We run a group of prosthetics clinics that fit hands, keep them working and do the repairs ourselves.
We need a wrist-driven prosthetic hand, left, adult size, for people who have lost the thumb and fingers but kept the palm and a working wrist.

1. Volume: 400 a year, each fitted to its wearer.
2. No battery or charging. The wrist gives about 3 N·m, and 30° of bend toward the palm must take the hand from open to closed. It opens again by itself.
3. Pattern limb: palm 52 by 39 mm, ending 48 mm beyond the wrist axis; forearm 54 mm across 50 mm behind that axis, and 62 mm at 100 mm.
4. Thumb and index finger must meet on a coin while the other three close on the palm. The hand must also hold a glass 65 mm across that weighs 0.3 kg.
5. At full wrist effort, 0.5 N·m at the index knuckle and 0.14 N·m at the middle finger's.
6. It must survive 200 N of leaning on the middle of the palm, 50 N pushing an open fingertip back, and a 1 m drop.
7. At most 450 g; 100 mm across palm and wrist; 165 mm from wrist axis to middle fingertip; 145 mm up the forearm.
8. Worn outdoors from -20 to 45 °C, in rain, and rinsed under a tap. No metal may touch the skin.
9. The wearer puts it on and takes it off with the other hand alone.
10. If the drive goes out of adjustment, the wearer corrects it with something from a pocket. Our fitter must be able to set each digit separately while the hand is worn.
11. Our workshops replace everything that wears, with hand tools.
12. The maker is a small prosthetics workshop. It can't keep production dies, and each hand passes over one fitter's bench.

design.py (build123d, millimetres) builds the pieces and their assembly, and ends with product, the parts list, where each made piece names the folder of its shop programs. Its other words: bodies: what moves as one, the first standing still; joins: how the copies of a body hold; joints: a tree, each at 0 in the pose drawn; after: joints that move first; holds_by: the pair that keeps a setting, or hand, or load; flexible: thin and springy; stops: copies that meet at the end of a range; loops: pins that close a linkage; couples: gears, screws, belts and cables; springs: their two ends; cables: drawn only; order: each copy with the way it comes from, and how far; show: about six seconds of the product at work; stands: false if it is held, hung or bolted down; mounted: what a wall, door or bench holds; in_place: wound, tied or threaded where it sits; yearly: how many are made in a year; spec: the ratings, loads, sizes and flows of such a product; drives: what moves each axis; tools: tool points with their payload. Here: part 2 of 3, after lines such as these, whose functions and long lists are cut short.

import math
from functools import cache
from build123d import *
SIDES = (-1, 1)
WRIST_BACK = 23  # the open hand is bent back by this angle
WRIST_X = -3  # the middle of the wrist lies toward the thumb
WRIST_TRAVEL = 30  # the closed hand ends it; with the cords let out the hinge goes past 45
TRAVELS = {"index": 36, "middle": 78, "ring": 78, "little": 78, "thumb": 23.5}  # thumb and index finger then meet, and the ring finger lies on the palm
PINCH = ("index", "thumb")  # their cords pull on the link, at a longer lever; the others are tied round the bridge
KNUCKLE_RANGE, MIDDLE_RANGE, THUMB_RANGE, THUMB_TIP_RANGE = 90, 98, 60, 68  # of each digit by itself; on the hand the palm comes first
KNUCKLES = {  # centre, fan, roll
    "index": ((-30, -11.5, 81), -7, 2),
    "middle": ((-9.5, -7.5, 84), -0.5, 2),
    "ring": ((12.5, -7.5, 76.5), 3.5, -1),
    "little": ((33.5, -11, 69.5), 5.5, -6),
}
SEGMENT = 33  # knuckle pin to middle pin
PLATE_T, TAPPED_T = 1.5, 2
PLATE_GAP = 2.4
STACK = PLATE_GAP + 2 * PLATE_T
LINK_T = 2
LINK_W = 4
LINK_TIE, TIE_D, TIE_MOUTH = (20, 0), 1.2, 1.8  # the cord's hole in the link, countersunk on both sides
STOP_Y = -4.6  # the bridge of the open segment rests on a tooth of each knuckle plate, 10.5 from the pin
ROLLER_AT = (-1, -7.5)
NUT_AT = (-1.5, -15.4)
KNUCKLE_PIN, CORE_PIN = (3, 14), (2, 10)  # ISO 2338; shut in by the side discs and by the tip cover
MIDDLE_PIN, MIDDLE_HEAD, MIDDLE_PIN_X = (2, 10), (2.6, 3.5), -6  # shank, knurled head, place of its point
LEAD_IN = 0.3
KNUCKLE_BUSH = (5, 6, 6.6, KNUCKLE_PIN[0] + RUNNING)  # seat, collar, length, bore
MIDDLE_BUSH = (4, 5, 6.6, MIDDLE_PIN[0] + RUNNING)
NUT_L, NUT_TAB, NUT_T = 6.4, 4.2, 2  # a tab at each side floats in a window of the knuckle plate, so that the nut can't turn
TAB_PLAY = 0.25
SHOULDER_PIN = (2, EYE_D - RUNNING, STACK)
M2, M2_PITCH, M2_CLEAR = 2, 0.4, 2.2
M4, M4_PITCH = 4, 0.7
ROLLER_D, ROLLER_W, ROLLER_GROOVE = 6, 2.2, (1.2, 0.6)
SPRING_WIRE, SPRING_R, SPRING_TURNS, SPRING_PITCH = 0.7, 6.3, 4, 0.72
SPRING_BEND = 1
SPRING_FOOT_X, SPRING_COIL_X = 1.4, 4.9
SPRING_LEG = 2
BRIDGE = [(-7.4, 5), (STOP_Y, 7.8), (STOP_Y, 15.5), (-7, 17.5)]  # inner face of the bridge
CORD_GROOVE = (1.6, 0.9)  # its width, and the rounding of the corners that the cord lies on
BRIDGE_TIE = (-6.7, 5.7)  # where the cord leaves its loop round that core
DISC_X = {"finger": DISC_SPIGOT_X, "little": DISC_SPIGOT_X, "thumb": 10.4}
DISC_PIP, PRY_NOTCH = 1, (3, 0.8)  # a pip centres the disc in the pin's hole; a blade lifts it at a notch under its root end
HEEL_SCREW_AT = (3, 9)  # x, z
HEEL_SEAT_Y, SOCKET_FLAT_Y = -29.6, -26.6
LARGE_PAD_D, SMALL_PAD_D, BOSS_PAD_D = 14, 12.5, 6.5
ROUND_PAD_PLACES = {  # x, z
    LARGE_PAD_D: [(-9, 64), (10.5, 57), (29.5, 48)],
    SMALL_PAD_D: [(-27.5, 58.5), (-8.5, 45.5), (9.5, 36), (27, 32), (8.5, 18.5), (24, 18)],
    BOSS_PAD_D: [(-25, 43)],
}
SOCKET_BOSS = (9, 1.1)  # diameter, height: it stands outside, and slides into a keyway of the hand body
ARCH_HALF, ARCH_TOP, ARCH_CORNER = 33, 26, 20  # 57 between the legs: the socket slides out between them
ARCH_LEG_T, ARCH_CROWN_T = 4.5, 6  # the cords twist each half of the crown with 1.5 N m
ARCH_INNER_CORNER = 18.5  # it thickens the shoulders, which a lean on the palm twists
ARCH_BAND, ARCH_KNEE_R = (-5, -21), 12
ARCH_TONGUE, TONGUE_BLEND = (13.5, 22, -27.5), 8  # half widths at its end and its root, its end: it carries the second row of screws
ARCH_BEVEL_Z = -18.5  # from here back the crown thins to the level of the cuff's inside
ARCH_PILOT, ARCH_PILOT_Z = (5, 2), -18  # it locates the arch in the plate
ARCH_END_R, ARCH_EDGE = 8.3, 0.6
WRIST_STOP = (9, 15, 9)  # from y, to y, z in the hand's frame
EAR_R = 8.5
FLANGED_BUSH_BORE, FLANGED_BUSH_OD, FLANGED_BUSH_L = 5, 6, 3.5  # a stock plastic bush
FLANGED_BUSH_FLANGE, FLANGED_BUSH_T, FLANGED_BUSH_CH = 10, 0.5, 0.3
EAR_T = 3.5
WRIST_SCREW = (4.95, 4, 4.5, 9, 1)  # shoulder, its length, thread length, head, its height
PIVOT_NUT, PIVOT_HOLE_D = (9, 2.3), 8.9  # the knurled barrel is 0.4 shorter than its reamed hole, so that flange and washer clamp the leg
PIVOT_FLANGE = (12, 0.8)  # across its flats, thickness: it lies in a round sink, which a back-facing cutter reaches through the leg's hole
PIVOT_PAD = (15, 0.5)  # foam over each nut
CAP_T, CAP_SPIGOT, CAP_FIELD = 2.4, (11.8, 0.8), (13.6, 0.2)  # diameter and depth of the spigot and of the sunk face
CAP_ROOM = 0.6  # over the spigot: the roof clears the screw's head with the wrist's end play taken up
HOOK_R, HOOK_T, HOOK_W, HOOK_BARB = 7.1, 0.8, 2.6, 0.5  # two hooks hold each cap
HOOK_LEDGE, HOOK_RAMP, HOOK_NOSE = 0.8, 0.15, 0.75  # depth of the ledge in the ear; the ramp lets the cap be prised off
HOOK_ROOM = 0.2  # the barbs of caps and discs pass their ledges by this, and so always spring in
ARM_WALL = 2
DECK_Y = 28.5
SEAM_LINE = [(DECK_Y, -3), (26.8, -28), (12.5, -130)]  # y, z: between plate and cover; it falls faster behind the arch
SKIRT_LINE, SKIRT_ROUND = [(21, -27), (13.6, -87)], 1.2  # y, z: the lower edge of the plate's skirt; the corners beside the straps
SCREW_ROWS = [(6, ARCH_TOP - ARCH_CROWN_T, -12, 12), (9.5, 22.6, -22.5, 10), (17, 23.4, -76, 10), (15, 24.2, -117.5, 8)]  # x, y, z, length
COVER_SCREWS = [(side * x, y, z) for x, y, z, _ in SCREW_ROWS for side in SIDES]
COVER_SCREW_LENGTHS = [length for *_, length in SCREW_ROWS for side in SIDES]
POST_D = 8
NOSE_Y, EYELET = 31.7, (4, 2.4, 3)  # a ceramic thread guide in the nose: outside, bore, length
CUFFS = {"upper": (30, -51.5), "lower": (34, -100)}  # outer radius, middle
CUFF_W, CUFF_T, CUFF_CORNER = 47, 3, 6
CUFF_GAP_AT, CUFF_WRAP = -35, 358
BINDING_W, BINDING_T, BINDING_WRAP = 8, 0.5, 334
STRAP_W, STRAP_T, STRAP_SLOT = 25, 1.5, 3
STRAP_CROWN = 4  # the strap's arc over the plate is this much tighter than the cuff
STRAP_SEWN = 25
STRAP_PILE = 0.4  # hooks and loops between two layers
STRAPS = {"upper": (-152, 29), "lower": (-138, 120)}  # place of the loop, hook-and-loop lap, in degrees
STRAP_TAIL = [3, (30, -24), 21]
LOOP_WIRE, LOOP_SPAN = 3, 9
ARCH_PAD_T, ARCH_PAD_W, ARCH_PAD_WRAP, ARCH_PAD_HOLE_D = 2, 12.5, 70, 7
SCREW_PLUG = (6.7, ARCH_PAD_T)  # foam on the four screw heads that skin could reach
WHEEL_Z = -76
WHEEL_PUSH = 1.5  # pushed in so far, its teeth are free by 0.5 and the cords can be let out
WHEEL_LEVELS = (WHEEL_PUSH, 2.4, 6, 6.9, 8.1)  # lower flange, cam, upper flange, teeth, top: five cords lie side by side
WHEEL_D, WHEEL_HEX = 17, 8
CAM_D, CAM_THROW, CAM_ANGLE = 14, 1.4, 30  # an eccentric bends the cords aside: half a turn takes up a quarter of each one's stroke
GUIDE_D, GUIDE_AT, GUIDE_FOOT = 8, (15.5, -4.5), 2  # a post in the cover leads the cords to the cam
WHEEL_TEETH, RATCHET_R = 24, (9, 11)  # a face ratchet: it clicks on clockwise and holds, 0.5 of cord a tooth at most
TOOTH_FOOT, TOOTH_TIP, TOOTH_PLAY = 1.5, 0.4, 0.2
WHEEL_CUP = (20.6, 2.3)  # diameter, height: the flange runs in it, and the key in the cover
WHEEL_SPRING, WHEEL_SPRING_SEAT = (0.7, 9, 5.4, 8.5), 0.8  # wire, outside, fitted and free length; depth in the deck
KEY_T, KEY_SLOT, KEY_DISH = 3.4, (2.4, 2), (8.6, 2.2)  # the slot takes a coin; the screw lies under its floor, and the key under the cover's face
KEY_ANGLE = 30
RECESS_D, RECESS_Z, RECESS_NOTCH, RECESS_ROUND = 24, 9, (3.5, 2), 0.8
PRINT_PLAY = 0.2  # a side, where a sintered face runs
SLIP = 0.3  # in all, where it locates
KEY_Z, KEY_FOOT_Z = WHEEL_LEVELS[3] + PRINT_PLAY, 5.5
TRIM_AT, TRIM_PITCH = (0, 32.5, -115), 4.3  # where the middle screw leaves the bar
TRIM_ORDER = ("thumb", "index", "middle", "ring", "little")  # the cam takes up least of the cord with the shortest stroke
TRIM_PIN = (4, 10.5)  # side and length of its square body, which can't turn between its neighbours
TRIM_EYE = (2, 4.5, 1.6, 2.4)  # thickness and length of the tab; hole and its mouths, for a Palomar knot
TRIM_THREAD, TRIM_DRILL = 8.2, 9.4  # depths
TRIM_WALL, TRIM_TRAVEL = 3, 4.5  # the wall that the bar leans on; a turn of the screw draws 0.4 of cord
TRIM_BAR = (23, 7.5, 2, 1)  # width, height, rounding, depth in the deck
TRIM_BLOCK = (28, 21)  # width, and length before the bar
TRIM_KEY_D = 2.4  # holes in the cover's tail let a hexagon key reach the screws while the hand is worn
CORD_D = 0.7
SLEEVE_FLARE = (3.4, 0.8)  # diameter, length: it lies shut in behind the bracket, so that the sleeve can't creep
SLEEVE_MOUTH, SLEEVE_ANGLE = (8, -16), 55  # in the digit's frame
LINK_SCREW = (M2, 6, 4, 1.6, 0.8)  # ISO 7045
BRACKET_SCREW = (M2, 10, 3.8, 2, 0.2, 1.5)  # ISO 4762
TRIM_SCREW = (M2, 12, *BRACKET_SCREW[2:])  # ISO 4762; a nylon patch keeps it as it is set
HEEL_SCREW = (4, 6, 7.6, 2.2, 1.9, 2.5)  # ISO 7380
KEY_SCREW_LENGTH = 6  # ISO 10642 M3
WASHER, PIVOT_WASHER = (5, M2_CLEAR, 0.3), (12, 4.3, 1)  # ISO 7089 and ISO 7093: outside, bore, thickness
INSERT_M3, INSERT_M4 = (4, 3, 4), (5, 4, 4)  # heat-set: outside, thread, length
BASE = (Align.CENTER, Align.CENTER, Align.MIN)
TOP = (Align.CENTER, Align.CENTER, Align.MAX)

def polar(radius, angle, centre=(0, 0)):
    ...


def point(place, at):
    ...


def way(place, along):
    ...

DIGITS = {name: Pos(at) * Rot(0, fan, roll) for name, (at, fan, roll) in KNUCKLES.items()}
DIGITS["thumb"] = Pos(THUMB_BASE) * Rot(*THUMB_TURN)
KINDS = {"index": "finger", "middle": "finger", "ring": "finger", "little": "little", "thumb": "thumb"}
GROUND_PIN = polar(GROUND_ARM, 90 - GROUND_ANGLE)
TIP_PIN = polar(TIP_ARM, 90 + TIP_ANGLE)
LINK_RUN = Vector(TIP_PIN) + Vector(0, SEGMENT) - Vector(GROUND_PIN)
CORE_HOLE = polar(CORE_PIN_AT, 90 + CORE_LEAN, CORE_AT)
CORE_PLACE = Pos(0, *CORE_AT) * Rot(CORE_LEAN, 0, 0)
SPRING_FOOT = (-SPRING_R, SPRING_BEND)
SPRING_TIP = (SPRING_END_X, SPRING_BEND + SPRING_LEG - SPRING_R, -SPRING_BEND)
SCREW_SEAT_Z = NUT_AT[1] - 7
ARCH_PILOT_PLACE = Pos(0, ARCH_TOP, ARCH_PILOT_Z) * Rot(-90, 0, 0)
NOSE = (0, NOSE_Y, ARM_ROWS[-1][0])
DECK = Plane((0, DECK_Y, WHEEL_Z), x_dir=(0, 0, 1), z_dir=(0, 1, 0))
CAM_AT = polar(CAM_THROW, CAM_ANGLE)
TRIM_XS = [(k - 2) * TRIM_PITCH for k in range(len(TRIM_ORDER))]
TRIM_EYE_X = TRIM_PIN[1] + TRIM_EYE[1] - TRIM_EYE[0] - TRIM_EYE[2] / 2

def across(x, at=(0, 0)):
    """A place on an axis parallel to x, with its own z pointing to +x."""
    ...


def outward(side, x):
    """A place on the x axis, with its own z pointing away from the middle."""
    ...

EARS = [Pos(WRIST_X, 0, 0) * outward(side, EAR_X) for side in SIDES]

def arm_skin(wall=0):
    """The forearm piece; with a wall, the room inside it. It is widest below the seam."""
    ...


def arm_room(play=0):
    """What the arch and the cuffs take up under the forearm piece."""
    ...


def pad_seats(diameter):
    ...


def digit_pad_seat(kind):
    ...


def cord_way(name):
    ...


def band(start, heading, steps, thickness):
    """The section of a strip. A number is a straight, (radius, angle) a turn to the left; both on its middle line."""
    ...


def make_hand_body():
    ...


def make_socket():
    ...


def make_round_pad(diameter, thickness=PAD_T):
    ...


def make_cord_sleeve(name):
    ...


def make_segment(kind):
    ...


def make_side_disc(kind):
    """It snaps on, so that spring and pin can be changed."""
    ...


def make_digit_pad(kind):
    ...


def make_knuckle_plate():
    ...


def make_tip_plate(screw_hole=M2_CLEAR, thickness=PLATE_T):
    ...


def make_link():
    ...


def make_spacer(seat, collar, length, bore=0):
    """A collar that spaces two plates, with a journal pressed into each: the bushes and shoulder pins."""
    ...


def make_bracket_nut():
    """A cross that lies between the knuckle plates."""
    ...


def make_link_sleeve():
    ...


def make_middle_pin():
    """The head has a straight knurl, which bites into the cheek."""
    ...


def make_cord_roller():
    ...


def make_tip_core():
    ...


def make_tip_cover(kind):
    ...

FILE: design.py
def make_return_spring():
    """A right-hand torsion spring: one leg along the axis, into the knuckle plate; one inward, into the arbor."""
    with BuildPart() as spring:
        with BuildLine() as path:
            coil = Edge.make_helix(SPRING_PITCH, SPRING_TURNS * SPRING_PITCH, SPRING_R)
            coil = Plane((SPRING_COIL_X, 0, 0), x_dir=(0, -1, 0), z_dir=(1, 0, 0)).location * coil
            foot = Line((SPRING_FOOT_X, *SPRING_FOOT), (SPRING_COIL_X - SPRING_BEND, *SPRING_FOOT))
            Spline(foot @ 1, coil @ 0, tangents=(foot % 1, coil % 0))
            add(coil)
            leg = Line(Vector(SPRING_TIP) - (0, SPRING_LEG, 0), SPRING_TIP)
            Spline(coil @ 1, leg @ 0, tangents=(coil % 1, leg % 0))
        with BuildSketch(Plane(foot @ 0, z_dir=foot % 0)):
            Circle(SPRING_WIRE / 2)
        sweep(path=path.wire())
    return spring.part


# ---- Wrist and forearm

def screw_places():
    """The cover screws go in from the skin side."""
    return [Pos(at) * Rot(90, 0, 0) for at in COVER_SCREWS]


def countersink():
    """The room of an ISO 10642 M3 screw and its driver."""
    with BuildPart() as room:
        with BuildSketch(Plane.XZ):
            Polygon((0, -10), (1.7, -10), (1.7, -1.66), (3.5, 0.14), (3.5, 6), (0, 6), align=None)
        revolve(axis=Axis.Z)
    return room.part


def make_arch():
    front, rear = ARCH_BAND
    tip, root, end = ARCH_TONGUE
    stop = [Vector(y, WRIST_STOP[2]).rotate(Axis.Z, -WRIST_BACK) for y in WRIST_STOP[:2]]
    inside, corner = 2 * (ARCH_HALF - ARCH_LEG_T), ARCH_INNER_CORNER
    screw_room = countersink()
    with BuildPart() as arch:
        with BuildSketch(Plane.YZ):
            with BuildLine():
                brow, chin = polar(ARCH_END_R, 75), polar(ARCH_END_R, 215)
                ThreePointArc(brow, (-ARCH_END_R, 0), chin)
                FilletPolyline(chin, (6, rear), (ARCH_TOP + 1, rear), radius=ARCH_KNEE_R)
                Line((ARCH_TOP + 1, rear), (ARCH_TOP + 1, front))
                FilletPolyline((ARCH_TOP + 1, front), (stop[1].X + 1.5, front), stop[1], radius=5)
                Polyline(stop[1], stop[0], brow)
            make_face()
        extrude(amount=ARCH_HALF, both=True)
        with BuildSketch(Plane.XZ.offset(-ARCH_TOP)):
            with BuildLine():
                FilletPolyline((-root - 3, rear), (-root, rear), (-tip, end), (tip, end), (root, rear), (root + 3, rear), radius=TONGUE_BLEND)
                Polyline((root + 3, rear), (root + 3, rear + 1), (-root - 3, rear + 1), (-root - 3, rear))
            make_face()
        extrude(amount=14, dir=(0, -1, 0))
        with BuildSketch():
            with Locations((0, ARCH_TOP)):
                RectangleRounded(2 * ARCH_HALF, 80, ARCH_CORNER, align=(Align.CENTER, Align.MAX))
            with Locations((0, ARCH_TOP - ARCH_CROWN_T)):
                RectangleRounded(inside, 90, corner, align=(Align.CENTER, Align.MAX), mode=Mode.SUBTRACT)
        extrude(amount=30, both=True, mode=Mode.INTERSECT)
        skins = arch.faces().filter_by(lambda face: abs(face.normal_at().Z) < 1e-6 and abs(face.normal_at().dot(face.center())) > corner)
        fillet(ShapeList(edge for edge in skins.edges() if skins.edges().count(edge) == 1), ARCH_EDGE)

        # The tongue's underside rises toward the cuff
        for z, rise in ((ARCH_BEVEL_Z + 3, -CUFF_T / 3), (end, CUFF_T)):
            with BuildSketch(Plane.XY.offset(z)):
                with Locations((0, ARCH_TOP - ARCH_CROWN_T + rise)):
                    Circle(CUFFS["upper"][0] - CUFF_T, align=(Align.CENTER, Align.MAX))
        loft(mode=Mode.SUBTRACT)

        # Seats of the pivots' nuts, washers and pads, the pilot and the screws
        with Locations(*[outward(side, ARCH_HALF) for side in SIDES]):
            CounterBoreHole(PIVOT_HOLE_D / 2, (PIVOT_WASHER[0] + SLIP) / 2, PIVOT_WASHER[2], ARCH_LEG_T)
        with BuildSketch(*[outward(side, ARCH_HALF - ARCH_LEG_T) for side in SIDES]):
            Circle(PIVOT_FLANGE[0] / math.sqrt(3) + SLIP / 2)  # it clears the hexagon's corners
        extrude(amount=PIVOT_FLANGE[1], both=True, mode=Mode.SUBTRACT)
        with Locations(*[outward(side, ARCH_HALF - ARCH_LEG_T) for side in SIDES]):
            Cylinder((PIVOT_PAD[0] + SLIP) / 2, ARCH_LEG_T, align=TOP, mode=Mode.SUBTRACT)
        with Locations(ARCH_PILOT_PLACE):
            Cylinder(ARCH_PILOT[0] / 2, ARCH_PILOT[1], align=BASE)
        chamfer(arch.faces().sort_by(Axis.Y)[-1].edges(), ARCH_EDGE)
        with Locations(*screw_places()[:4]):
            add(screw_room, mode=Mode.SUBTRACT)
    return arch.part


def make_pivot_nut():
    """Turned from hexagon bar. Its barrel has a straight knurl, which bites into the arch's leg."""
    with BuildPart() as nut:
        Cylinder(PIVOT_NUT[0] / 2, PIVOT_NUT[1], align=BASE)
        chamfer(nut.edges().sort_by(Axis.Z)[-1], LEAD_IN)
        with BuildSketch():
            RegularPolygon(PIVOT_FLANGE[0] / 2, 6, major_radius=False)
        extrude(amount=-PIVOT_FLANGE[1])
        Hole(M4 / 2)
    return nut.part


ARCH_PAD_R, ARCH_PAD_FLAT = ARCH_INNER_CORNER - ARCH_PAD_T / 2, 2 * (ARCH_HALF - ARCH_LEG_T - ARCH_INNER_CORNER)
ARCH_PAD_HOLES = [(x, ARCH_PAD_HOLE_D) for x, _, _ in COVER_SCREWS[:2]]
ARCH_PAD_PATH = (polar(ARCH_PAD_R, 90 - ARCH_PAD_WRAP, (ARCH_PAD_FLAT / 2, ARCH_TOP - ARCH_CROWN_T - ARCH_INNER_CORNER)),
                 180 - ARCH_PAD_WRAP, [(ARCH_PAD_R, ARCH_PAD_WRAP), ARCH_PAD_FLAT, (ARCH_PAD_R, ARCH_PAD_WRAP)])


def ring_path(radius, wrap):
    """Once round the arm, from one side of the cuff's opening to the other."""
    start = CUFF_GAP_AT + (360 - wrap) / 2
    return polar(radius, start), start + 90, [(radius, wrap)]


def loop_radius(which):
    return CUFFS[which][0] + STRAP_T + LOOP_WIRE / 2


def strap_path(which):
    """Sewn round one bar of the loop, round the cuff, through the plate, round the other bar, and back on itself."""
    loop_at, lap = STRAPS[which]
    lying = CUFFS[which][0] + STRAP_T / 2
    doubled, fold, bars = lying + STRAP_T + STRAP_PILE, (LOOP_WIRE + STRAP_T) / 2, loop_radius(which)
    half_loop = math.degrees(math.asin(LOOP_SPAN / 2 / bars))
    dive = math.degrees(math.acos((doubled - fold) / bars))
    ramp = bars * math.sin(math.radians(dive))
    lift = DECK_Y - ARCH_TOP + STRAP_CROWN
    leave = math.degrees(math.asin(STRAP_CROWN / lift))
    rise = lift * math.cos(math.radians(leave))
    start = loop_at - half_loop - dive - STRAP_SEWN
    steps = [(doubled, STRAP_SEWN), ramp, (fold, 180 + dive), (lying, half_loop - loop_at - 180 - leave), rise,
             (lying - STRAP_CROWN, 2 * leave - 180), rise, (lying, loop_at + half_loop - leave), (fold, 180 + dive), ramp, (doubled, lap)]
    return polar(doubled, start), start + 90, steps + (STRAP_TAIL if which == "upper" else [])


def make_strip(path, thickness, width):
    section = band(*path, thickness)
    with BuildPart() as strip:
        extrude(section, amount=width / 2, both=True)
    return strip.part


def make_arch_padding():
    """Two holes let the key reach the arch's screws."""
    strip = make_strip(ARCH_PAD_PATH, ARCH_PAD_T, ARCH_PAD_W)
    with BuildPart() as padding:
        add(strip)
        with Locations(*[Plane.XZ.location * Pos(x, 0) for x, _ in ARCH_PAD_HOLES]):
            Hole(ARCH_PAD_HOLE_D / 2)
    return padding.part


def cuff_path(which):
    return ring_path(CUFFS[which][0] - CUFF_T / 2, CUFF_WRAP)


def binding_path(which):
    return ring_path(CUFFS[which][0] + BINDING_T / 2, BINDING_WRAP)


def make_cuff(which):
    section = band(*cuff_path(which), CUFF_T)
    with BuildPart() as cuff:
        extrude(section, amount=CUFF_W / 2, both=True)
        fillet(cuff.edges().filter_by(GeomType.LINE).group_by(SortBy.LENGTH)[0], CUFF_CORNER)
    return cuff.part


def strap_slots():
    """The ways of both straps over the plate's webs."""
    with BuildPart() as slots:
        for radius, middle in CUFFS.values():
            crown = radius - STRAP_CROWN
            with Locations((0, DECK_Y - crown, middle)):
                Cylinder(crown + STRAP_SLOT, STRAP_W + 2)
                Cylinder(crown, STRAP_W + 2, mode=Mode.SUBTRACT)
            with Locations(*[(side * (0.7 * crown + 10), 0, middle) for side in SIDES]):
                Box(20, 2 * DECK_Y + 1, STRAP_W + 2)
    return slots.part


def below_seam():
    with BuildPart() as below:
        with BuildSketch(Plane.YZ):
            Polygon(*SEAM_LINE, (-20, SEAM_LINE[-1][1]), (-20, SEAM_LINE[0][1]), align=None)
        extrude(amount=ARCH_HALF, both=True)
    return below.part


def trim_bar_outline(play=0):
    width, height, rounding, sunk = TRIM_BAR
    with BuildSketch() as outline:
        with Locations((0, DECK_Y - sunk + height / 2 - TRIM_AT[1])):
            RectangleRounded(width + 2 * play, height + 2 * play, rounding + play)
    return outline.sketch


def trim_bar_room():
    """The bar stands in a slot of the deck and one of the cover, and the cords draw it against their front walls."""
    outline = Pos(TRIM_AT) * trim_bar_outline(SLIP / 2)
    with BuildPart() as room:
        extrude(outline, amount=-PLATE_T - SLIP)
    return room.part


def make_trim_bar():
    outline = trim_bar_outline()
    with BuildPart() as bar:
        extrude(outline, amount=PLATE_T)
        with Locations(*[(x, 0) for x in TRIM_XS]):
            Hole(M2_CLEAR / 2)
    return bar.part


def make_trim_pin():
    """A square nut along x, with an eye for the cord."""
    side, body = TRIM_PIN
    tab, reach, eye, mouth = TRIM_EYE
    core = (M2 - M2_PITCH) / 2
    with BuildPart() as pin:
        with BuildSketch():
            Rectangle(body, side, align=(Align.MIN, Align.CENTER))
            SlotOverall(body + reach, tab, align=(Align.MIN, Align.CENTER))
        extrude(amount=side)
        with Locations(Plane.XZ.location * Pos(TRIM_EYE_X, side / 2)):
            Hole(eye / 2)
        chamfer(pin.edges(Select.LAST).filter_by(GeomType.CIRCLE), (mouth - eye) / 2)
        with BuildSketch(Plane.XY.offset(side / 2)):
            Polygon((0, 0), (TRIM_DRILL + 0.6 * core, 0), (TRIM_DRILL, core), (TRIM_THREAD, core), (TRIM_THREAD, M2 / 2), (0, M2 / 2), align=None)
        revolve(axis=Axis((0, 0, side / 2), (1, 0, 0)), mode=Mode.SUBTRACT)
    return pin.part


def make_forearm_plate():
    room, below, slots, screw_room, bar_room = arm_room(), below_seam(), strap_slots(), countersink(), trim_bar_room()
    with BuildPart() as plate:
        add(arm_skin())
        add(below, mode=Mode.INTERSECT)
        split(bisect_by=Plane.XY.offset(CUFFS["lower"][1]))  # the skirt ends at the lower strap
        add(arm_skin(ARM_WALL + PRINT_PLAY))  # the deck stands inside the cover, and locates it
        split(bisect_by=DECK, keep=Keep.BOTTOM)
        add(room, mode=Mode.SUBTRACT)
        add(slots, mode=Mode.SUBTRACT)
        with BuildSketch(Plane.YZ):
            Polygon(*SKIRT_LINE, *((0, z) for _, z in SKIRT_LINE[::-1]), align=None)
        extrude(amount=ARCH_HALF, both=True, mode=Mode.SUBTRACT)
        corners = plate.edges(Select.LAST).filter_by(Axis.X)
        fillet([edge for edge in corners if any(abs(edge.center().Z - middle) < STRAP_W / 2 + 2 for _, middle in CUFFS.values())], SKIRT_ROUND)
        add(bar_room, mode=Mode.SUBTRACT)
        with Locations(DECK):  # a cup for the tension wheel
            Cylinder(WHEEL_CUP[0] / 2, WHEEL_CUP[1], align=BASE)
            Cylinder(WHEEL_D / 2 + PRINT_PLAY, WHEEL_CUP[1], align=BASE, mode=Mode.SUBTRACT)
            Cylinder(WHEEL_SPRING[1] / 2 + SLIP, WHEEL_SPRING_SEAT, align=TOP, mode=Mode.SUBTRACT)
        with Locations(ARCH_PILOT_PLACE):
            Hole((ARCH_PILOT[0] + SLIP) / 2)
        with Locations(*screw_places()):
            add(screw_room, mode=Mode.SUBTRACT)
    return plate.part


def wheel_teeth(play=0):
    """The upper flange and its saw teeth; with play, their room in the cover. The square flanks hold the cords' pull."""
    _, _, flange, foot, top = WHEEL_LEVELS
    inner, outer = RATCHET_R
    with BuildPart() as tooth:
        with BuildSketch(Plane.YZ.offset(inner - 3 * play)):
            Polygon((play, foot), (play, top), (-TOOTH_TIP - play, top), (-TOOTH_FOOT - play, foot), align=None)
        extrude(amount=outer - inner + 4 * play)
    with BuildPart() as teeth:
        with Locations((0, 0, flange)):
            Cylinder(outer + 0.2 + 1.5 * play, foot - flange + play, align=BASE)
        with PolarLocations(0, WHEEL_TEETH):
            add(tooth.part)
    return teeth.part


def make_forearm_cover():
    room, below, teeth, bar_room = arm_room(PRINT_PLAY), below_seam(), wheel_teeth(TOOTH_PLAY), trim_bar_room()
    lane, heads = TRIM_PIN[0] / 2 + PRINT_PLAY, PLATE_T + TRIM_SCREW[3] + SLIP
    crown = CUFFS["lower"][0] - STRAP_CROWN
    posts = [Pos(x, DECK_Y, z) * Rot(-90, 0, 0) for x, _, z in COVER_SCREWS]
    with BuildPart() as hollow:
        add(arm_skin(ARM_WALL))
        with Locations(*posts):
            Cylinder(POST_D / 2, 15, align=BASE, mode=Mode.SUBTRACT)
        with Locations(DECK.offset(WHEEL_LEVELS[2])):
            Cylinder(RECESS_D / 2 + 3.5, 10, align=BASE, mode=Mode.SUBTRACT)
        with Locations(DECK.location * Pos(*GUIDE_AT, GUIDE_FOOT)):
            Cylinder(GUIDE_D / 2, 15, align=BASE, mode=Mode.SUBTRACT)
        with Locations((0, DECK_Y, TRIM_AT[2] + TRIM_BLOCK[1])):
            Box(TRIM_BLOCK[0], 15, 40, align=(Align.CENTER, Align.MIN, Align.MAX), mode=Mode.SUBTRACT)
        with Locations((0, DECK_Y, NOSE[2])):
            Box(30, 15, EYELET[2] + 1.2, align=(Align.CENTER, Align.MIN, Align.MAX), mode=Mode.SUBTRACT)
    with BuildPart() as cover:
        add(arm_skin())
        add(hollow.part, mode=Mode.SUBTRACT)
        add(below, mode=Mode.SUBTRACT)
        add(room, mode=Mode.SUBTRACT)
        with Locations((0, DECK_Y - crown, CUFFS["lower"][1])):  # the rim clears the lower strap
            Cylinder(crown + (STRAP_T + STRAP_SLOT) / 2, STRAP_W + 1, mode=Mode.SUBTRACT)
        with Locations(*posts):
            Cylinder(INSERT_M3[0] / 2, INSERT_M3[2] + PRINT_PLAY, align=BASE, mode=Mode.SUBTRACT)
        for place, length in zip(screw_places(), COVER_SCREW_LENGTHS):
            with Locations(place):
                Cylinder(1.6, length + 0.6, align=TOP, mode=Mode.SUBTRACT)

        # The cord trim drops in from below: rooms of the bar, the pins, the screws' shanks and heads; holes for the key
        add(bar_room, mode=Mode.SUBTRACT)
        with Locations(TRIM_AT):
            for start, length in ((TRIM_WALL, TRIM_BLOCK[1] - TRIM_WALL), (-heads, heads)):
                with Locations((0, lane, start)):
                    Box(2 * (TRIM_XS[-1] + lane), lane + TRIM_AT[1] - DECK_Y, length, align=(Align.CENTER, Align.MAX, Align.MIN), mode=Mode.SUBTRACT)
            with Locations(*[(x, 0) for x in TRIM_XS]):
                Cylinder(TRIM_KEY_D / 2, 20, align=TOP, mode=Mode.SUBTRACT)
        with BuildSketch(Plane.XY.offset(TRIM_AT[2])):
            for x in TRIM_XS:
                SlotArc(Edge.make_line((x, DECK_Y), (x, TRIM_AT[1])), M2 + 2 * PRINT_PLAY)
        extrude(amount=TRIM_WALL, mode=Mode.SUBTRACT)

        # The recess of the key, with its rounded rim and three notches; under it, the teeth that hold the wheel
        with Locations(DECK.offset(RECESS_Z)):
            Cylinder(RECESS_D / 2, 10, align=BASE, mode=Mode.SUBTRACT)
        fillet(cover.edges(Select.LAST).filter_by(GeomType.BSPLINE), RECESS_ROUND)
        with Locations(DECK.offset(RECESS_Z)):
            with PolarLocations(RECESS_D / 2, 3):
                Box(2 * RECESS_NOTCH[1], RECESS_NOTCH[0], 10, align=BASE, mode=Mode.SUBTRACT)
        with Locations(DECK):
            add(teeth, mode=Mode.SUBTRACT)
            Hole(WHEEL_D / 2 + PRINT_PLAY)
        with Locations(NOSE):  # the eyelet's seat
            CounterBoreHole(EYELET[0] / 2 - 0.4, EYELET[0] / 2 + PRINT_PLAY / 2, EYELET[2], 8)
    return cover.part


def make_tension_wheel():
    flange, cam, upper, foot, _ = WHEEL_LEVELS
    wire, coil, fitted, _ = WHEEL_SPRING
    teeth = wheel_teeth()
    with BuildPart() as wheel:
        with Locations((0, 0, flange)):
            Cylinder(WHEEL_D / 2, cam - flange, align=BASE)
            with Locations(CAM_AT):
                Cylinder(CAM_D / 2, upper - flange, align=BASE)
        add(teeth)
        with BuildSketch(Plane.XY.offset(KEY_FOOT_Z)):
            RegularPolygon((WHEEL_HEX + SLIP) / 2, 6, major_radius=False, rotation=KEY_ANGLE)
        extrude(amount=foot - KEY_FOOT_Z, mode=Mode.SUBTRACT)
        Hole(INSERT_M3[0] / 2)
        with BuildSketch():
            Circle(coil / 2 + SLIP)
            Circle(coil / 2 - wire - SLIP, mode=Mode.SUBTRACT)
        extrude(amount=fitted - WHEEL_SPRING_SEAT, mode=Mode.SUBTRACT)
    return wheel.part


def make_tension_key():
    screw_room = countersink()
    with BuildPart() as key:
        Cylinder(WHEEL_D / 2, KEY_T, align=BASE)
        fillet(key.edges().sort_by(Axis.Z)[-1], KEY_T / 2)
        with BuildSketch():
            RegularPolygon(WHEEL_HEX / 2, 6, major_radius=False, rotation=KEY_ANGLE)
        extrude(amount=KEY_FOOT_Z - KEY_Z)
        with Locations((0, 0, KEY_T)):
            Cylinder(KEY_DISH[0] / 2, KEY_DISH[1], align=TOP, mode=Mode.SUBTRACT)
            Box(WHEEL_D + 1, *KEY_SLOT, rotation=(0, 0, KEY_ANGLE), align=TOP, mode=Mode.SUBTRACT)
            with Locations((0, 0, -KEY_DISH[1])):
                add(screw_room, mode=Mode.SUBTRACT)
    return key.part

def make_pivot_cap():
    hollow = CAP_SPIGOT[1] + CAP_ROOM
    inner, catch = HOOK_R - HOOK_T, HOOK_LEDGE - HOOK_ROOM - EAR_T
    end = catch - HOOK_RAMP - HOOK_NOSE
    with BuildPart() as cap:
        Cylinder(EAR_R, CAP_T, align=BASE)
        fillet(cap.edges().sort_by(Axis.Z)[-1], 1)
        with Locations((0, 0, CAP_T)):
            Cylinder(CAP_FIELD[0] / 2, CAP_FIELD[1], align=TOP, mode=Mode.SUBTRACT)
        Cylinder(CAP_SPIGOT[0] / 2 + PRINT_PLAY, hollow, align=BASE, mode=Mode.SUBTRACT)
        chamfer(cap.edges().group_by(Axis.Z)[0].sort_by(SortBy.RADIUS)[0], LEAD_IN)
        Box(HOOK_W + 2 * HOOK_BARB, 2 * (HOOK_R + HOOK_BARB), hollow, align=BASE, mode=Mode.SUBTRACT)  # the hooks bend from the roof
        with GridLocations(0, 2 * EAR_R, 1, 2):  # a blade lifts the cap here
            Box(PRY_NOTCH[0], PRY_NOTCH[0], PRY_NOTCH[1], align=BASE, mode=Mode.SUBTRACT)
        with BuildSketch(Plane.YZ):
            Polygon((inner, hollow), (inner, end), (HOOK_R, end), (HOOK_R + HOOK_BARB, catch - HOOK_RAMP), (HOOK_R, catch), (HOOK_R, hollow),
                    align=None)
            mirror(about=Plane.YZ)
        extrude(amount=HOOK_W / 2, both=True)
    return cap.part


# ---- Bought parts

def make_dowel(diameter, length):
    with BuildPart() as dowel:
        Cylinder(diameter / 2, length, align=BASE)
        chamfer(dowel.edges().filter_by(GeomType.CIRCLE), diameter / 10)
    return dowel.part


def make_screw(thread, length, head, height, crown, socket=0):
    """A cap, button or pan head screw; without a hexagon socket it has a cross recess."""
    with BuildPart() as screw:
        Cylinder(head / 2, height, align=BASE)
        fillet(screw.edges().sort_by(Axis.Z)[-1], crown)
        Cylinder(thread / 2, length, align=TOP)
        with BuildSketch(Plane.XY.offset(height)):
            if socket:
                RegularPolygon(socket / 2, 6, major_radius=False)
            else:
                Rectangle(thread, thread / 4)
                Rectangle(thread / 4, thread)
        extrude(amount=-0.6 * height, mode=Mode.SUBTRACT)
    return screw.part


def make_cover_screw(length):
    with BuildPart() as screw:  # ISO 10642 M3
        Cone(1.5, 3.36, 1.86, align=TOP)
        Cylinder(1.5, length, align=TOP)
        with BuildSketch():
            RegularPolygon(1, 6, major_radius=False)
        extrude(amount=-1.3, mode=Mode.SUBTRACT)
    return screw.part


def make_wrist_screw():
    shoulder, length, thread, head, height = WRIST_SCREW
    with BuildPart() as screw:
        Cylinder(M4 / 2, thread, align=TOP)
        Cylinder(shoulder / 2, length, align=BASE)
        with Locations((0, 0, length)):
            Cylinder(head / 2, height, align=BASE)
        with BuildSketch(Plane.XY.offset(length + height)):
            RegularPolygon(1.25, 6, major_radius=False)
        extrude(amount=-2, mode=Mode.SUBTRACT)
    return screw.part


def make_flanged_bush():
    with BuildPart() as bush:
        with Locations((0, 0, FLANGED_BUSH_T - FLANGED_BUSH_L)):
            Cylinder(FLANGED_BUSH_OD / 2, FLANGED_BUSH_L, align=(Align.CENTER, Align.CENTER, Align.MIN))
        chamfer(bush.edges().filter_by(GeomType.CIRCLE).sort_by(Axis.Z)[0], FLANGED_BUSH_CH, FLANGED_BUSH_CH * math.tan(math.radians(30)),
                reference=bush.faces().filter_by(GeomType.CYLINDER)[0])
        Cylinder(FLANGED_BUSH_FLANGE / 2, FLANGED_BUSH_T, align=(Align.CENTER, Align.CENTER, Align.MIN))
        Cylinder(FLANGED_BUSH_BORE / 2, 3 * FLANGED_BUSH_L, mode=Mode.SUBTRACT)
        rims = bush.edges().filter_by(GeomType.CIRCLE)
        chamfer(rims.group_by(Axis.Z)[-1].sort_by(SortBy.RADIUS)[0], 0.3 * FLANGED_BUSH_T)
        fillet(rims.group_by(Axis.Z)[-1].sort_by(SortBy.RADIUS)[-1], 0.2 * FLANGED_BUSH_T)
    return bush.part


def make_ring(outside, bore, length, align=BASE):
    """A washer, a heat-set insert, or the room of a coil spring."""
    with BuildPart() as ring:
        Cylinder(outside / 2, length, align=align)
        Hole(bore / 2)
    return ring.part


def make_eyelet():
    outside, bore, length = EYELET
    with BuildPart() as eyelet:
        Cylinder(outside / 2, length, align=TOP)
        Hole(bore / 2)
        fillet(eyelet.edges().filter_by(GeomType.CIRCLE).group_by(SortBy.RADIUS)[0], 0.7)
    return eyelet.part


def make_strap_loop():
    with BuildPart() as loop:
        with BuildSketch():
            RectangleRounded(LOOP_SPAN + LOOP_WIRE, STRAP_W + 2 + 2 * LOOP_WIRE, LOOP_WIRE + 0.8)
            RectangleRounded(LOOP_SPAN - LOOP_WIRE, STRAP_W + 2, 0.8, mode=Mode.SUBTRACT)
        extrude(amount=LOOP_WIRE / 2, both=True)
        fillet(loop.edges().filter_by(Plane.XY), LOOP_WIRE / 2 - 0.02)
    return loop.part


# ---- Places

LOWEST = (0, ARCH_TOP - 2 * CUFFS["lower"][0] - BINDING_T, CUFFS["lower"][1] - CUFF_W / 2)
HAND = Pos(0, 0, -point(Rot(WRIST_BACK, 0, 0), LOWEST).Z)
ARM = HAND * Pos(WRIST_X, 0, 0) * Rot(WRIST_BACK, 0, 0)
WHEEL = ARM * DECK.location
ROOTS = {name: HAND * place for name, place in DIGITS.items()}
TIPS = {name: place * Pos(0, 0, SEGMENT) for name, place in ROOTS.items()}
BANDS = {which: ARM * Pos(0, ARCH_TOP - radius, middle) for which, (radius, middle) in CUFFS.items()}
LONG_FINGERS = ("index", "middle", "ring")
TRIMS = {name: ARM * Pos(TRIM_AT) * Pos(x, 0, 0) for name, x in zip(TRIM_ORDER, TRIM_XS)}
TRIM_PIN_PLACE = Pos(TRIM_PIN[0] / 2, 0, TRIM_WALL + TRIM_TRAVEL / 2) * Rot(0, -90, 0)
PLATE_X = (-STACK / 2, PLATE_GAP / 2)
NUT_PLACE = Pos(0, NUT_AT[0], NUT_AT[1] - (NUT_T + TAB_PLAY) / 2)
WASHER_PLACE = Pos(0, NUT_AT[0], SCREW_SEAT_Z - WASHER[2])
LINK_PLACE = across(LINK_T / 2, GROUND_PIN) * Rot(0, 0, math.degrees(math.atan2(LINK_RUN.Y, LINK_RUN.X))) * Rot(180, 0, 0)


def loop_place(which):
    reach = math.sqrt(loop_radius(which) ** 2 - (LOOP_SPAN / 2) ** 2)
    return BANDS[which] * Rot(0, 0, STRAPS[which][0]) * across(reach)


def heel_place(y):
    return HAND * Plane.XZ.offset(-y).location * Pos(HEEL_SCREW_AT)


if __name__ == "__main__":
    knuckle_plate, link = make_knuckle_plate(), make_link()
    tip_plate, tapped_plate = make_tip_plate(), make_tip_plate(M2, TAPPED_T)
    knuckle_bush, middle_bush, shoulder_pin = make_spacer(*KNUCKLE_BUSH), make_spacer(*MIDDLE_BUSH), make_spacer(*SHOULDER_PIN)
    bracket_nut, link_sleeve, roller, spring = make_bracket_nut(), make_link_sleeve(), make_cord_roller(), make_return_spring()
    segment, finger_pad, fingertip, core = make_segment("finger"), make_digit_pad("finger"), make_tip_cover("finger"), make_tip_core()
    finger_disc, thumb_disc, pivot_cap = make_side_disc("finger"), make_side_disc("thumb"), make_pivot_cap()
    large_pad, small_pad = make_round_pad(LARGE_PAD_D), make_round_pad(SMALL_PAD_D)
    upper_binding, lower_binding = (make_strip(binding_path(which), BINDING_T, BINDING_W) for which in CUFFS)
    knuckle_pin, middle_pin, core_pin = make_dowel(*KNUCKLE_PIN), make_middle_pin(), make_dowel(*CORE_PIN)
    link_screw, bracket_screw = make_screw(*LINK_SCREW), make_screw(*BRACKET_SCREW)
    rear_screw, cover_screw, arch_screw = (make_cover_screw(length) for length in sorted(set(COVER_SCREW_LENGTHS)))
    washer, insert_m3, insert_m4 = make_ring(*WASHER), make_ring(*INSERT_M3, TOP), make_ring(*INSERT_M4, TOP)
    wrist_screw, wrist_bush, strap_loop = make_wrist_screw(), make_flanged_bush(), make_strap_loop()
    pivot_nut, pivot_washer, pivot_pad = make_pivot_nut(), make_ring(*PIVOT_WASHER), make_round_pad(*PIVOT_PAD)
    screw_plug = make_round_pad(*SCREW_PLUG)
    trim_pin, trim_screw = make_trim_pin(), make_screw(*TRIM_SCREW)
    wheel_spring = make_ring(WHEEL_SPRING[1], WHEEL_SPRING[1] - 2 * WHEEL_SPRING[0], WHEEL_SPRING[2])

    assembly = Compound(children=[
        ARM * make_forearm_plate(),  # Forearm plate-1
        ARM * make_forearm_cover(),  # Forearm cover-1
        ARM * make_arch(),  # Arch-1
        ARM * Pos(0, 0, SCREW_ROWS[0][2]) * make_arch_padding(),  # Arch padding-1
        *[ARM * place * arch_screw for place in screw_places()[:2]],  # Arch screw, thread lock
        *[ARM * place * cover_screw for place in screw_places()[2:6]],  # Cover screw, thread lock
        *[ARM * place * rear_screw for place in screw_places()[6:]],  # Rear cover screw, thread lock
        *[ARM * place * screw_plug for place in screw_places()[:4]],  # Screw plug
        *[ARM * Pos(x, DECK_Y, z) * Rot(90, 0, 0) * insert_m3 for x, _, z in COVER_SCREWS],  # Insert M3
        ARM * Pos(NOSE) * make_eyelet(),  # Cord eyelet-1
        ARM * Pos(TRIM_AT) * Pos(0, 0, -PLATE_T) * make_trim_bar(),  # Trim bar-1
        *[trim * TRIM_PIN_PLACE * trim_pin for trim in TRIMS.values()],  # Trim pin
        *[trim * Pos(0, 0, -PLATE_T) * Rot(180, 0, 0) * trim_screw for trim in TRIMS.values()],  # Trim screw, nylon patch
        WHEEL * make_tension_wheel(),  # Tension wheel-1
        WHEEL * Pos(0, 0, KEY_FOOT_Z) * insert_m3,  # Insert M3-9
        WHEEL * Pos(0, 0, KEY_Z) * make_tension_key(),  # Tension key-1
        WHEEL * Pos(0, 0, KEY_Z + KEY_T - KEY_DISH[1]) * make_cover_screw(KEY_SCREW_LENGTH),  # Key screw, thread lock-1
        WHEEL * Pos(0, 0, -WHEEL_SPRING_SEAT) * wheel_spring,  # Wheel spring-1
        BANDS["upper"] * make_cuff("upper"),  # Upper cuff-1
        BANDS["lower"] * make_cuff("lower"),  # Lower cuff-1
        *[BANDS["upper"] * Pos(0, 0, side * (CUFF_W - BINDING_W) / 2) * upper_binding for side in SIDES],  # Upper binding
        *[BANDS["lower"] * Pos(0, 0, side * (CUFF_W - BINDING_W) / 2) * lower_binding for side in SIDES],  # Lower binding
        BANDS["upper"] * make_strip(strap_path("upper"), STRAP_T, STRAP_W),  # Upper strap-1
        BANDS["lower"] * make_strip(strap_path("lower"), STRAP_T, STRAP_W),  # Lower strap-1
        *[loop_place(which) * strap_loop for which in CUFFS],  # Strap loop
        *[ARM * outward(side, ARCH_HALF - ARCH_LEG_T + PIVOT_FLANGE[1]) * pivot_nut for side in SIDES],  # Pivot nut
        *[ARM * outward(side, ARCH_HALF - ARCH_LEG_T - PIVOT_PAD[1]) * pivot_pad for side in SIDES],  # Pivot pad
        *[ARM * outward(side, ARCH_HALF - PIVOT_WASHER[2]) * pivot_washer for side in SIDES],  # Pivot washer
        *[ARM * outward(side, ARCH_HALF) * wrist_screw for side in SIDES],  # Wrist screw, thread lock
        HAND * make_hand_body(),  # Hand body-1
        *[HAND * ear * Rot(180, 0, 0) * wrist_bush for ear in EARS],  # Wrist bush
        *[HAND * ear * Pos(0, 0, EAR_T) * pivot_cap for ear in EARS],  # Pivot cap
        HAND * make_socket(),  # Limb socket-1
        heel_place(SOCKET_FLAT_Y - SOCKET_BOSS[1]) * insert_m4,  # Insert M4-1
        heel_place(HEEL_SEAT_Y) * make_screw(*HEEL_SCREW),  # Heel screw, thread lock-1
        *[HAND * seat * large_pad for seat in pad_seats(LARGE_PAD_D)],  # Large palm pad
        *[HAND * seat * small_pad for seat in pad_seats(SMALL_PAD_D)],  # Small palm pad
        HAND * pad_seats(BOSS_PAD_D)[0] * make_round_pad(BOSS_PAD_D),  # Boss pad-1
        HAND * make_cord_sleeve("index"),  # Index cord sleeve-1
        HAND * make_cord_sleeve("middle"),  # Middle cord sleeve-1
        HAND * make_cord_sleeve("ring"),  # Ring cord sleeve-1
        HAND * make_cord_sleeve("little"),  # Little cord sleeve-1
        HAND * make_cord_sleeve("thumb"),  # Thumb cord sleeve-1
        *[root * across(x) * knuckle_plate for root in ROOTS.values() for x in PLATE_X],  # Knuckle plate
        *[root * across(0) * knuckle_bush for root in ROOTS.values()],  # Knuckle bush
        *[root * across(0, at) * shoulder_pin for root in ROOTS.values() for at in (GROUND_PIN, ROLLER_AT)],  # Shoulder pin
        *[root * across(0, ROLLER_AT) * roller for root in ROOTS.values()],  # Cord roller
        *[root * NUT_PLACE * bracket_nut for root in ROOTS.values()],  # Bracket nut
        *[root * WASHER_PLACE * washer for root in ROOTS.values()],  # Bracket washer
        *[root * WASHER_PLACE * Rot(180, 0, 0) * bracket_screw for root in ROOTS.values()],  # Bracket screw, thread lock
        *[root * LINK_PLACE * link for root in ROOTS.values()],  # Link
        *[ROOTS[name] * segment for name in LONG_FINGERS],  # Finger segment
        ROOTS["little"] * make_segment("little"),  # Little finger segment-1
        ROOTS["thumb"] * make_segment("thumb"),  # Thumb segment-1
        *[root * across(-KNUCKLE_PIN[1] / 2) * knuckle_pin for root in ROOTS.values()],  # Knuckle pin
        *[root * spring for root in ROOTS.values()],  # Return spring
        *[ROOTS[name] * outward(side, DISC_X["finger"]) * finger_disc for name in KNUCKLES for side in SIDES],  # Finger disc
        *[ROOTS["thumb"] * outward(side, DISC_X["thumb"]) * thumb_disc for side in SIDES],  # Thumb disc
        ROOTS["index"] * digit_pad_seat("finger") * finger_pad,  # Index finger pad-1
        *[ROOTS[name] * digit_pad_seat("finger") * finger_pad for name in LONG_FINGERS[1:]],  # Finger pad
        ROOTS["little"] * digit_pad_seat("little") * make_digit_pad("little"),  # Little finger pad-1
        ROOTS["thumb"] * digit_pad_seat("thumb") * make_digit_pad("thumb"),  # Thumb pad-1
        *[tip * across(MIDDLE_PIN_X + MIDDLE_PIN[1]) * Rot(180, 0, 0) * middle_pin for tip in TIPS.values()],  # Middle pin
        *[tip * across(0) * middle_bush for tip in TIPS.values()],  # Middle bush
        *[tip * across(-PLATE_GAP / 2 - TAPPED_T) * tapped_plate for tip in TIPS.values()],  # Tapped tip plate
        *[tip * across(PLATE_X[1]) * tip_plate for tip in TIPS.values()],  # Tip plate
        *[tip * across(0, TIP_PIN) * link_sleeve for tip in TIPS.values()],  # Link sleeve
        *[tip * across(STACK / 2, TIP_PIN) * link_screw for tip in TIPS.values()],  # Link screw, thread lock
        *[tip * core for tip in TIPS.values()],  # Tip core
        *[tip * across(-CORE_PIN[1] / 2, CORE_HOLE) * core_pin for tip in TIPS.values()],  # Core pin
        *[TIPS[name] * fingertip for name in LONG_FINGERS],  # Finger tip
        TIPS["little"] * make_tip_cover("little"),  # Little finger tip-1
        TIPS["thumb"] * make_tip_cover("thumb"),  # Thumb tip-1
    ])


# ---- The product

NUMBER = {name: k + 1 for k, name in enumerate(DIGITS)}
SEGMENTS = dict(zip(DIGITS, ("Finger segment-1", "Finger segment-2", "Finger segment-3", "Little finger segment-1", "Thumb segment-1")))
COVERS = dict(zip(DIGITS, ("Finger tip-1", "Finger tip-2", "Finger tip-3", "Little finger tip-1", "Thumb tip-1")))
PADS = dict(zip(DIGITS, ("Index finger pad-1", "Finger pad-1", "Finger pad-2", "Little finger pad-1", "Thumb pad-1")))
SLEEVES = {name: f"{name.capitalize()} cord sleeve-1" for name in DIGITS}
SILVER, BLACK_RUBBER, BLACK_CLOTH = "#a6a9ae paint", "black rubber", "black fabric"


def copies(piece, count):
    return [f"{piece}-{k + 1}" for k in range(count)]


def own(piece, name):
    return f"{piece}-{NUMBER[name]}"


def pair(piece, name):
    return [f"{piece}-{2 * NUMBER[name] - k}" for k in (1, 0)]


def discs(name):
    return copies("Thumb disc", 2) if name == "thumb" else pair("Finger disc", name)


ROUND_PADS = dict(zip(copies("Large palm pad", 3) + copies("Small palm pad", 6) + ["Boss pad-1"],
                      (seat for diameter in ROUND_PAD_PLACES for seat in pad_seats(diameter))))


def digit_bodies(name):
    outer = ("Middle bush", "Tapped tip plate", "Tip plate", "Link sleeve", "Link screw, thread lock", "Tip core", "Core pin")
    inner = [SEGMENTS[name], PADS[name], own("Knuckle pin", name), own("Middle pin", name), own("Return spring", name), *discs(name)]
    return {f"{name} inner": inner,
            f"{name} outer": [COVERS[name], *(own(piece, name) for piece in outer)],
            f"{name} link": [own("Link", name)]}


def bracket_copies(name):
    singles = ("Knuckle bush", "Cord roller", "Bracket nut", "Bracket washer", "Bracket screw, thread lock")
    return [*pair("Knuckle plate", name), *pair("Shoulder pin", name), SLEEVES[name], *(own(piece, name) for piece in singles)]


def digit_joins(name):
    spacers = [own("Knuckle bush", name), *pair("Shoulder pin", name)]
    return [*([spacer, plate, "press"] for spacer in spacers for plate in pair("Knuckle plate", name)),
            *([own("Middle bush", name), own(plate, name), "press"] for plate in ("Tapped tip plate", "Tip plate")),
            *([own(pin, name), SEGMENTS[name], "press"] for pin in ("Knuckle pin", "Middle pin")),
            *([disc, SEGMENTS[name], "snap"] for disc in discs(name)),
            [PADS[name], SEGMENTS[name], "glue"],
            [own("Core pin", name), own("Tip core", name), "press"],
            [COVERS[name], own("Tip core", name), "snap"]]


def digit_joints(name):
    root, axis = ROOTS[name], way(ROOTS[name], (1, 0, 0))
    inner, outer = (THUMB_RANGE, THUMB_TIP_RANGE) if name == "thumb" else (KNUCKLE_RANGE, MIDDLE_RANGE)
    return [{"name": f"{name} knuckle", "type": "hinge", "on": "hand", "moves": f"{name} inner", "at": root.position, "axis": axis, "range": [0, inner]},
            {"name": f"{name} tip joint", "type": "hinge", "on": f"{name} inner", "moves": f"{name} outer", "at": TIPS[name].position, "axis": axis, "range": [0, outer]},
            {"name": f"{name} link pin", "type": "hinge", "on": "hand", "moves": f"{name} link", "at": point(root, (0, *GROUND_PIN)), "axis": axis}]


def taut(*rounds):
    """Where a taut cord meets and leaves each circle (centre, radius: positive for a turn to the left), with its heading there."""
    touches = []
    for (a, first), (b, second) in zip(rounds, rounds[1:]):
        run = Vector(b) - Vector(a)
        heading = math.degrees(math.atan2(run.Y, run.X) - math.asin((second - first) / run.length))
        touches += [(polar(radius, heading - 90, centre), polar(1, heading)) for centre, radius in ((a, first), (b, second))]
    return touches


def cord(name):
    """From the digit, over the roller, through the sleeve, across the back of the wrist and past the cam to its trim pin."""
    root, path, inner = ROOTS[name], cord_way(name), f"{name} inner"
    roller, mouth = (ROLLER_AT, ROLLER_D / 2 - ROLLER_GROOVE[1] + CORD_D / 2), (SLEEVE_MOUTH, 0)
    # The knots at both ends aren't drawn
    if name in PINCH:
        _, *tie = point(LINK_PLACE, (LINK_TIE[0], -LINK_W / 2, 0))
        corner = (STOP_Y - CORD_GROOVE[1], BRIDGE[1][1] + CORD_GROOVE[1] / 2)
        start, bodies = [(tuple(tie), 0), (corner, -CORD_GROOVE[1] - CORD_D / 2)], [f"{name} link", inner, None]
    else:
        start, bodies = [(BRIDGE_TIE, 0)], [inner]
    in_digit = [[body, point(root, (0, *at)), way(root, (0, *along))]
                for body, (at, along) in zip([*bodies, "hand", "hand"], taut(*start, roller, mouth)) if body]
    eye = point(TRIMS[name] * TRIM_PIN_PLACE, (TRIM_PIN[1] + TRIM_EYE[1], 0, TRIM_PIN[0] / 2))
    *end, _ = point(WHEEL.inverse(), eye)
    _, *bends, (_, last) = taut(((NOSE[2] - WHEEL_Z, 0), 0), (GUIDE_AT, (GUIDE_D + CORD_D) / 2), (CAM_AT, -(CAM_D + CORD_D) / 2), (tuple(end), 0))
    level = WHEEL_LEVELS[1] + CORD_D * (0.6 + TRIM_ORDER.index(name))
    return {"d": CORD_D, "finish": "dark grey plastic", "through": [
        *in_digit,
        *(["hand", point(HAND, path @ (k / 8)), path % (k / 8)] for k in range(9)),
        ["forearm", point(ARM, NOSE), point(ARM * Pos(NOSE), (0, 0, -8)) - point(HAND, path @ 1)],
        ["forearm", point(ARM * Pos(NOSE), (0, 0, -4)), way(ARM, (0, 0, -1))],
        *(["forearm", point(WHEEL, (*at, level)), way(WHEEL, along)] for at, along in bends),
        ["forearm", eye, way(WHEEL, last)]]}


def put(names, place=None, along=None, travel=20):
    step = {"put": [names] if isinstance(names, str) else names}
    return step | {"from": way(place, along), "travel": travel} if place else step


def digit_steps(name):
    """The bracket is pressed together round its link, the segment slid over it, and the tip hung in."""
    root, side = ROOTS[name], (1, 0, 0)
    first, second = pair("Knuckle plate", name)
    return [{"group": name, "steps": [
        put(first),
        put([own("Knuckle bush", name), *pair("Shoulder pin", name)], root, side),
        put([own("Link", name), own("Cord roller", name), own("Bracket nut", name)], root, side),
        put(second, root, side),
        put(SEGMENTS[name], root * LINK_PLACE, (1, 0, 0), 60),
        put(own("Knuckle pin", name), root, side, 25),
        put(own("Return spring", name), root, side),
        put(discs(name)[0], root, (-1, 0, 0)),
        put(discs(name)[1], root, side),
        put(own("Link sleeve", name), root, side),
        {"group": f"{name} tip", "steps": [
            put(own("Tapped tip plate", name)),
            put(own("Middle bush", name), root, side),
            put(own("Tip plate", name), root, side),
            put(own("Tip core", name), root * CORE_PLACE, (0, 0, 1)),
            put(own("Core pin", name), root, side)]},
        put(f"@{name} tip", root, (0, 0, 1)),
        put([own("Middle pin", name), own("Link screw, thread lock", name)], root, side, 25),
        put(COVERS[name], root * CORE_PLACE, (0, 0, 1), 30),
        put(PADS[name], root * digit_pad_seat(KINDS[name]), (0, 0, 1), 10)]},
        put(f"@{name}", root, (0, 0, 1), 70),
        put(own("Bracket washer", name), root, (0, 0, -1), 80),
        put(own("Bracket screw, thread lock", name), root, (0, 0, -1), 80)]


def made(name, material, finish, **more):
    return {name: {"folder": name.lower().replace(" ", "_"), "material": material, "finish": finish} | more}


def all_made(names, material, finish):
    return {name: made(name, material, finish)[name] for name in names}


product = {
    "name": "Wrist-driven prosthetic hand",
    "yearly": 400,
    "pieces": {
        **all_made(("Hand body", "Finger segment", "Little finger segment", "Thumb segment", "Finger disc", "Thumb disc",
                    "Pivot cap", "Forearm plate", "Forearm cover", "Tension key"), "PA12", SILVER),
        **made("Arch", "aluminium 6061-T6", SILVER),  # milled, and powder-coated with its bores masked
        **all_made(("Limb socket", "Tip core", "Tension wheel"), "PA12", "black plastic"),
        **all_made(("Knuckle plate", "Tip plate", "Tapped tip plate", "Bracket nut", "Trim bar"), "stainless steel 304", "stainless steel"),
        **made("Link", "stainless spring steel 301", "stainless steel"),  # full-hard: a blocked thumb would bend soft 304
        **made("Trim pin", "aluminium 6061-T6", "aluminium"),
        **all_made(("Knuckle bush", "Link sleeve"), "brass C360", "brass"),
        **all_made(("Middle bush", "Shoulder pin"), "nickel silver", "nickel"),
        **made("Cord roller", "acetal (POM)", "black plastic"),
        **all_made(("Middle pin", "Pivot nut"), "stainless steel 303", "stainless steel"),
        **made("Return spring", "stainless spring steel 301", "stainless steel"),
        **made("Wheel spring", "stainless steel 304", "stainless steel"),  # spring-hard wire
        **all_made(("Finger tip", "Little finger tip"), "silicone", BLACK_RUBBER),
        **all_made(("Large palm pad", "Small palm pad", "Boss pad", "Finger pad", "Little finger pad", "Thumb pad"), "rubber EPDM", BLACK_RUBBER),
        **made("Index finger pad", "rubber EPDM", "#77777a rubber", folder="finger_pad"),
        **made("Thumb tip", "silicone", "#e6b499 rubber"),
        **all_made(("Upper cuff", "Lower cuff", "Upper binding", "Lower binding", "Upper strap", "Lower strap"), "fabric", BLACK_CLOTH),
        **all_made(("Arch padding", "Pivot pad", "Screw plug"), "foam", "black foam"),
        "Knuckle pin": {"bought": "ISO2338 3x14", "material": "stainless steel 303", "finish": "stainless steel"},
        "Core pin": {"bought": "ISO2338 2x10", "material": "stainless steel 303", "finish": "stainless steel"},
        "Link screw, thread lock": {"bought": "ISO7045 M2x6", "material": "stainless steel 304", "finish": "stainless steel"},
        "Bracket screw, thread lock": {"bought": "ISO4762 M2x10", "material": "stainless steel 304", "finish": "stainless steel"},
        "Bracket washer": {"bought": "ISO7089 M2", "material": "stainless steel 304", "finish": "stainless steel"},
        "Pivot washer": {"bought": "large washer ISO7093 M4, 12 x 1, A2", "material": "stainless steel 304", "finish": "stainless steel", "grams": 0.77},
        "Trim screw, nylon patch": {"bought": "ISO4762 M2x12", "material": "stainless steel 304", "finish": "stainless steel"},
        "Key screw, thread lock": {"bought": "ISO10642 M3x6", "material": "stainless steel 304", "finish": "stainless steel"},
        "Arch screw, thread lock": {"bought": "ISO10642 M3x12", "material": "stainless steel 304", "finish": "stainless steel"},
        "Cover screw, thread lock": {"bought": "ISO10642 M3x10", "material": "stainless steel 304", "finish": "stainless steel"},
        "Rear cover screw, thread lock": {"bought": "ISO10642 M3x8", "material": "stainless steel 304", "finish": "stainless steel"},
        "Heel screw, thread lock": {"bought": "ISO7380 M4x6", "material": "stainless steel 304", "finish": "stainless steel"},
        "Insert M3": {"bought": "INSERT M3x4"},
        "Insert M4": {"bought": "INSERT M4x4"},
        "Wrist screw, thread lock": {"bought": "low-head shoulder screw 5 x 4, M4 x 4.5, A2", "material": "stainless steel 304", "finish": "stainless steel",
                                     "grams": 1.5, "threads": [{"male": True, "d": M4, "pitch": M4_PITCH, "from": [0, 0, 0], "to": [0, 0, -WRIST_SCREW[2]]}]},
        "Wrist bush": {"bought": "flanged plain bush 5 x 6 x 3.5, flange 10, plastic", "material": "filled pa6 with solid lubricant",
                       "finish": "dark grey plastic", "grams": 0.08},
        "Cord eyelet": {"bought": "ceramic thread guide, polished ring 4 x 2.4 x 3", "material": "alumina ceramic", "finish": "dark grey plastic", "grams": 0.08},
        "Strap loop": {"bought": "welded rectangular loop for 25 mm webbing, 3 mm wire", "material": "stainless steel 304", "finish": "stainless steel", "grams": 4.2},
        # The tube is bought by the metre; the fitter cuts and flares it
        **{copy[:-2]: {"bought": f"PTFE tube 2 x 1, {cord_way(name).length + SLEEVE_FLARE[1]:.0f} long, one end flared", "material": "PTFE", "finish": "white plastic", "grams": 0.3,
                       "flexible": True} for name, copy in SLEEVES.items()},
    },
    "bodies": {
        "forearm": ["Forearm plate-1"],
        "wheel": ["Tension wheel-1", "Insert M3-9", "Tension key-1", "Key screw, thread lock-1"],
        "hand": ["Hand body-1", "Limb socket-1", "Insert M4-1", "Heel screw, thread lock-1", *copies("Wrist bush", 2), *copies("Pivot cap", 2),
                 *ROUND_PADS, *(copy for name in DIGITS for copy in bracket_copies(name))],
        **{body: members for name in DIGITS for body, members in digit_bodies(name).items()},
    },
    "joins": [
        *(join for name in DIGITS for join in digit_joins(name)),
        *([pad, "Hand body-1", "glue"] for pad in ROUND_PADS),
        *([bush, "Hand body-1", "press"] for bush in copies("Wrist bush", 2)),
        *([cap, "Hand body-1", "snap"] for cap in copies("Pivot cap", 2)),
        *([nut, "Arch-1", "press"] for nut in copies("Pivot nut", 2)),
        ["Cord eyelet-1", "Forearm cover-1", "glue"],
        # The knurled inserts are melted in, and are drawn at the size of their holes
        *([insert, "Forearm cover-1", "press"] for insert in copies("Insert M3", 8)),
        ["Insert M4-1", "Limb socket-1", "press"],
        ["Insert M3-9", "Tension wheel-1", "press"],
        *([pad, "Arch-1", "glue"] for pad in ("Arch padding-1", *copies("Pivot pad", 2))),
        *([plug, screw, "glue"] for plug, screw in zip(copies("Screw plug", 4), copies("Arch screw, thread lock", 2) + copies("Cover screw, thread lock", 2))),
        *([copy, f"{which} cuff-1", "sew"] for which in ("Upper", "Lower") for copy in (*copies(f"{which} binding", 2), f"{which} strap-1")),
        # Each strap is threaded over a web of the plate and closed by hook and loop
        *([f"{which} strap-1", "Forearm plate-1", "tie"] for which in ("Upper", "Lower")),
        ["Strap loop-1", "Upper strap-1", "linked"],
        ["Strap loop-2", "Lower strap-1", "linked"],
    ],
    "joints": [
        # The "hand" that holds and works this hinge is the wearer's wrist
        {"name": "wrist", "type": "hinge", "on": "forearm", "moves": "hand", "at": ARM.position, "axis": [1, 0, 0], "range": [0, WRIST_TRAVEL], "holds_by": "hand"},
        *(joint for name in DIGITS for joint in digit_joints(name)),
        {"name": "tension", "type": "turn-slide", "on": "forearm", "moves": "wheel", "at": WHEEL.position, "axis": way(WHEEL, (0, 0, -1)),
         "range": [0, WHEEL_PUSH], "after": {"tension.slide": WHEEL_PUSH}, "holds_by": ["Tension wheel-1", "Forearm cover-1"]},
    ],
    "stops": [
        {"joint": "wrist", "at": 0, "between": ["Hand body-1", "Arch-1"]},
        *({"joint": f"{name} knuckle", "at": 0, "between": [SEGMENTS[name], pair("Knuckle plate", name)[0]]} for name in DIGITS),
        {"joint": "tension.slide", "at": 0, "between": ["Tension wheel-1", "Forearm cover-1"]},
        {"joint": "tension.slide", "at": WHEEL_PUSH, "between": ["Tension wheel-1", "Forearm plate-1"]},
    ],

    "loops": [{"between": [f"{name} link", f"{name} outer"], "at": point(tip, (0, *TIP_PIN)), "axis": way(tip, (1, 0, 0))} for name, tip in TIPS.items()],
    # With the cords trimmed taut, the digits land at 23 to 26 degrees of the wrist; the rest is slack and squeeze.
    # The levers grow as the hand closes: the ratios are means over the whole stroke
    "couples": [{"follows": f"{name} knuckle", "drive": "wrist", "ratio": travel / WRIST_TRAVEL, "cable": True} for name, travel in TRAVELS.items()],
    "drives": [],  # no motor: the wearer's wrist gives about 3 N m
    "springs": [
        *({"copy": own("Return spring", name), "from": ["hand", point(root, (SPRING_FOOT_X, *SPRING_FOOT))], "to": [f"{name} inner", point(root, SPRING_TIP)]}
          for name, root in ROOTS.items()),
        {"copy": "Wheel spring-1", "from": ["forearm", point(WHEEL, (0, 0, -WHEEL_SPRING_SEAT))],
         "to": ["wheel", point(WHEEL, (0, 0, WHEEL_SPRING[2] - WHEEL_SPRING_SEAT))]},
    ],
    # There is no supply, sensor or board. Five braided polyethylene cords:
    "cables": [cord(name) for name in DIGITS],
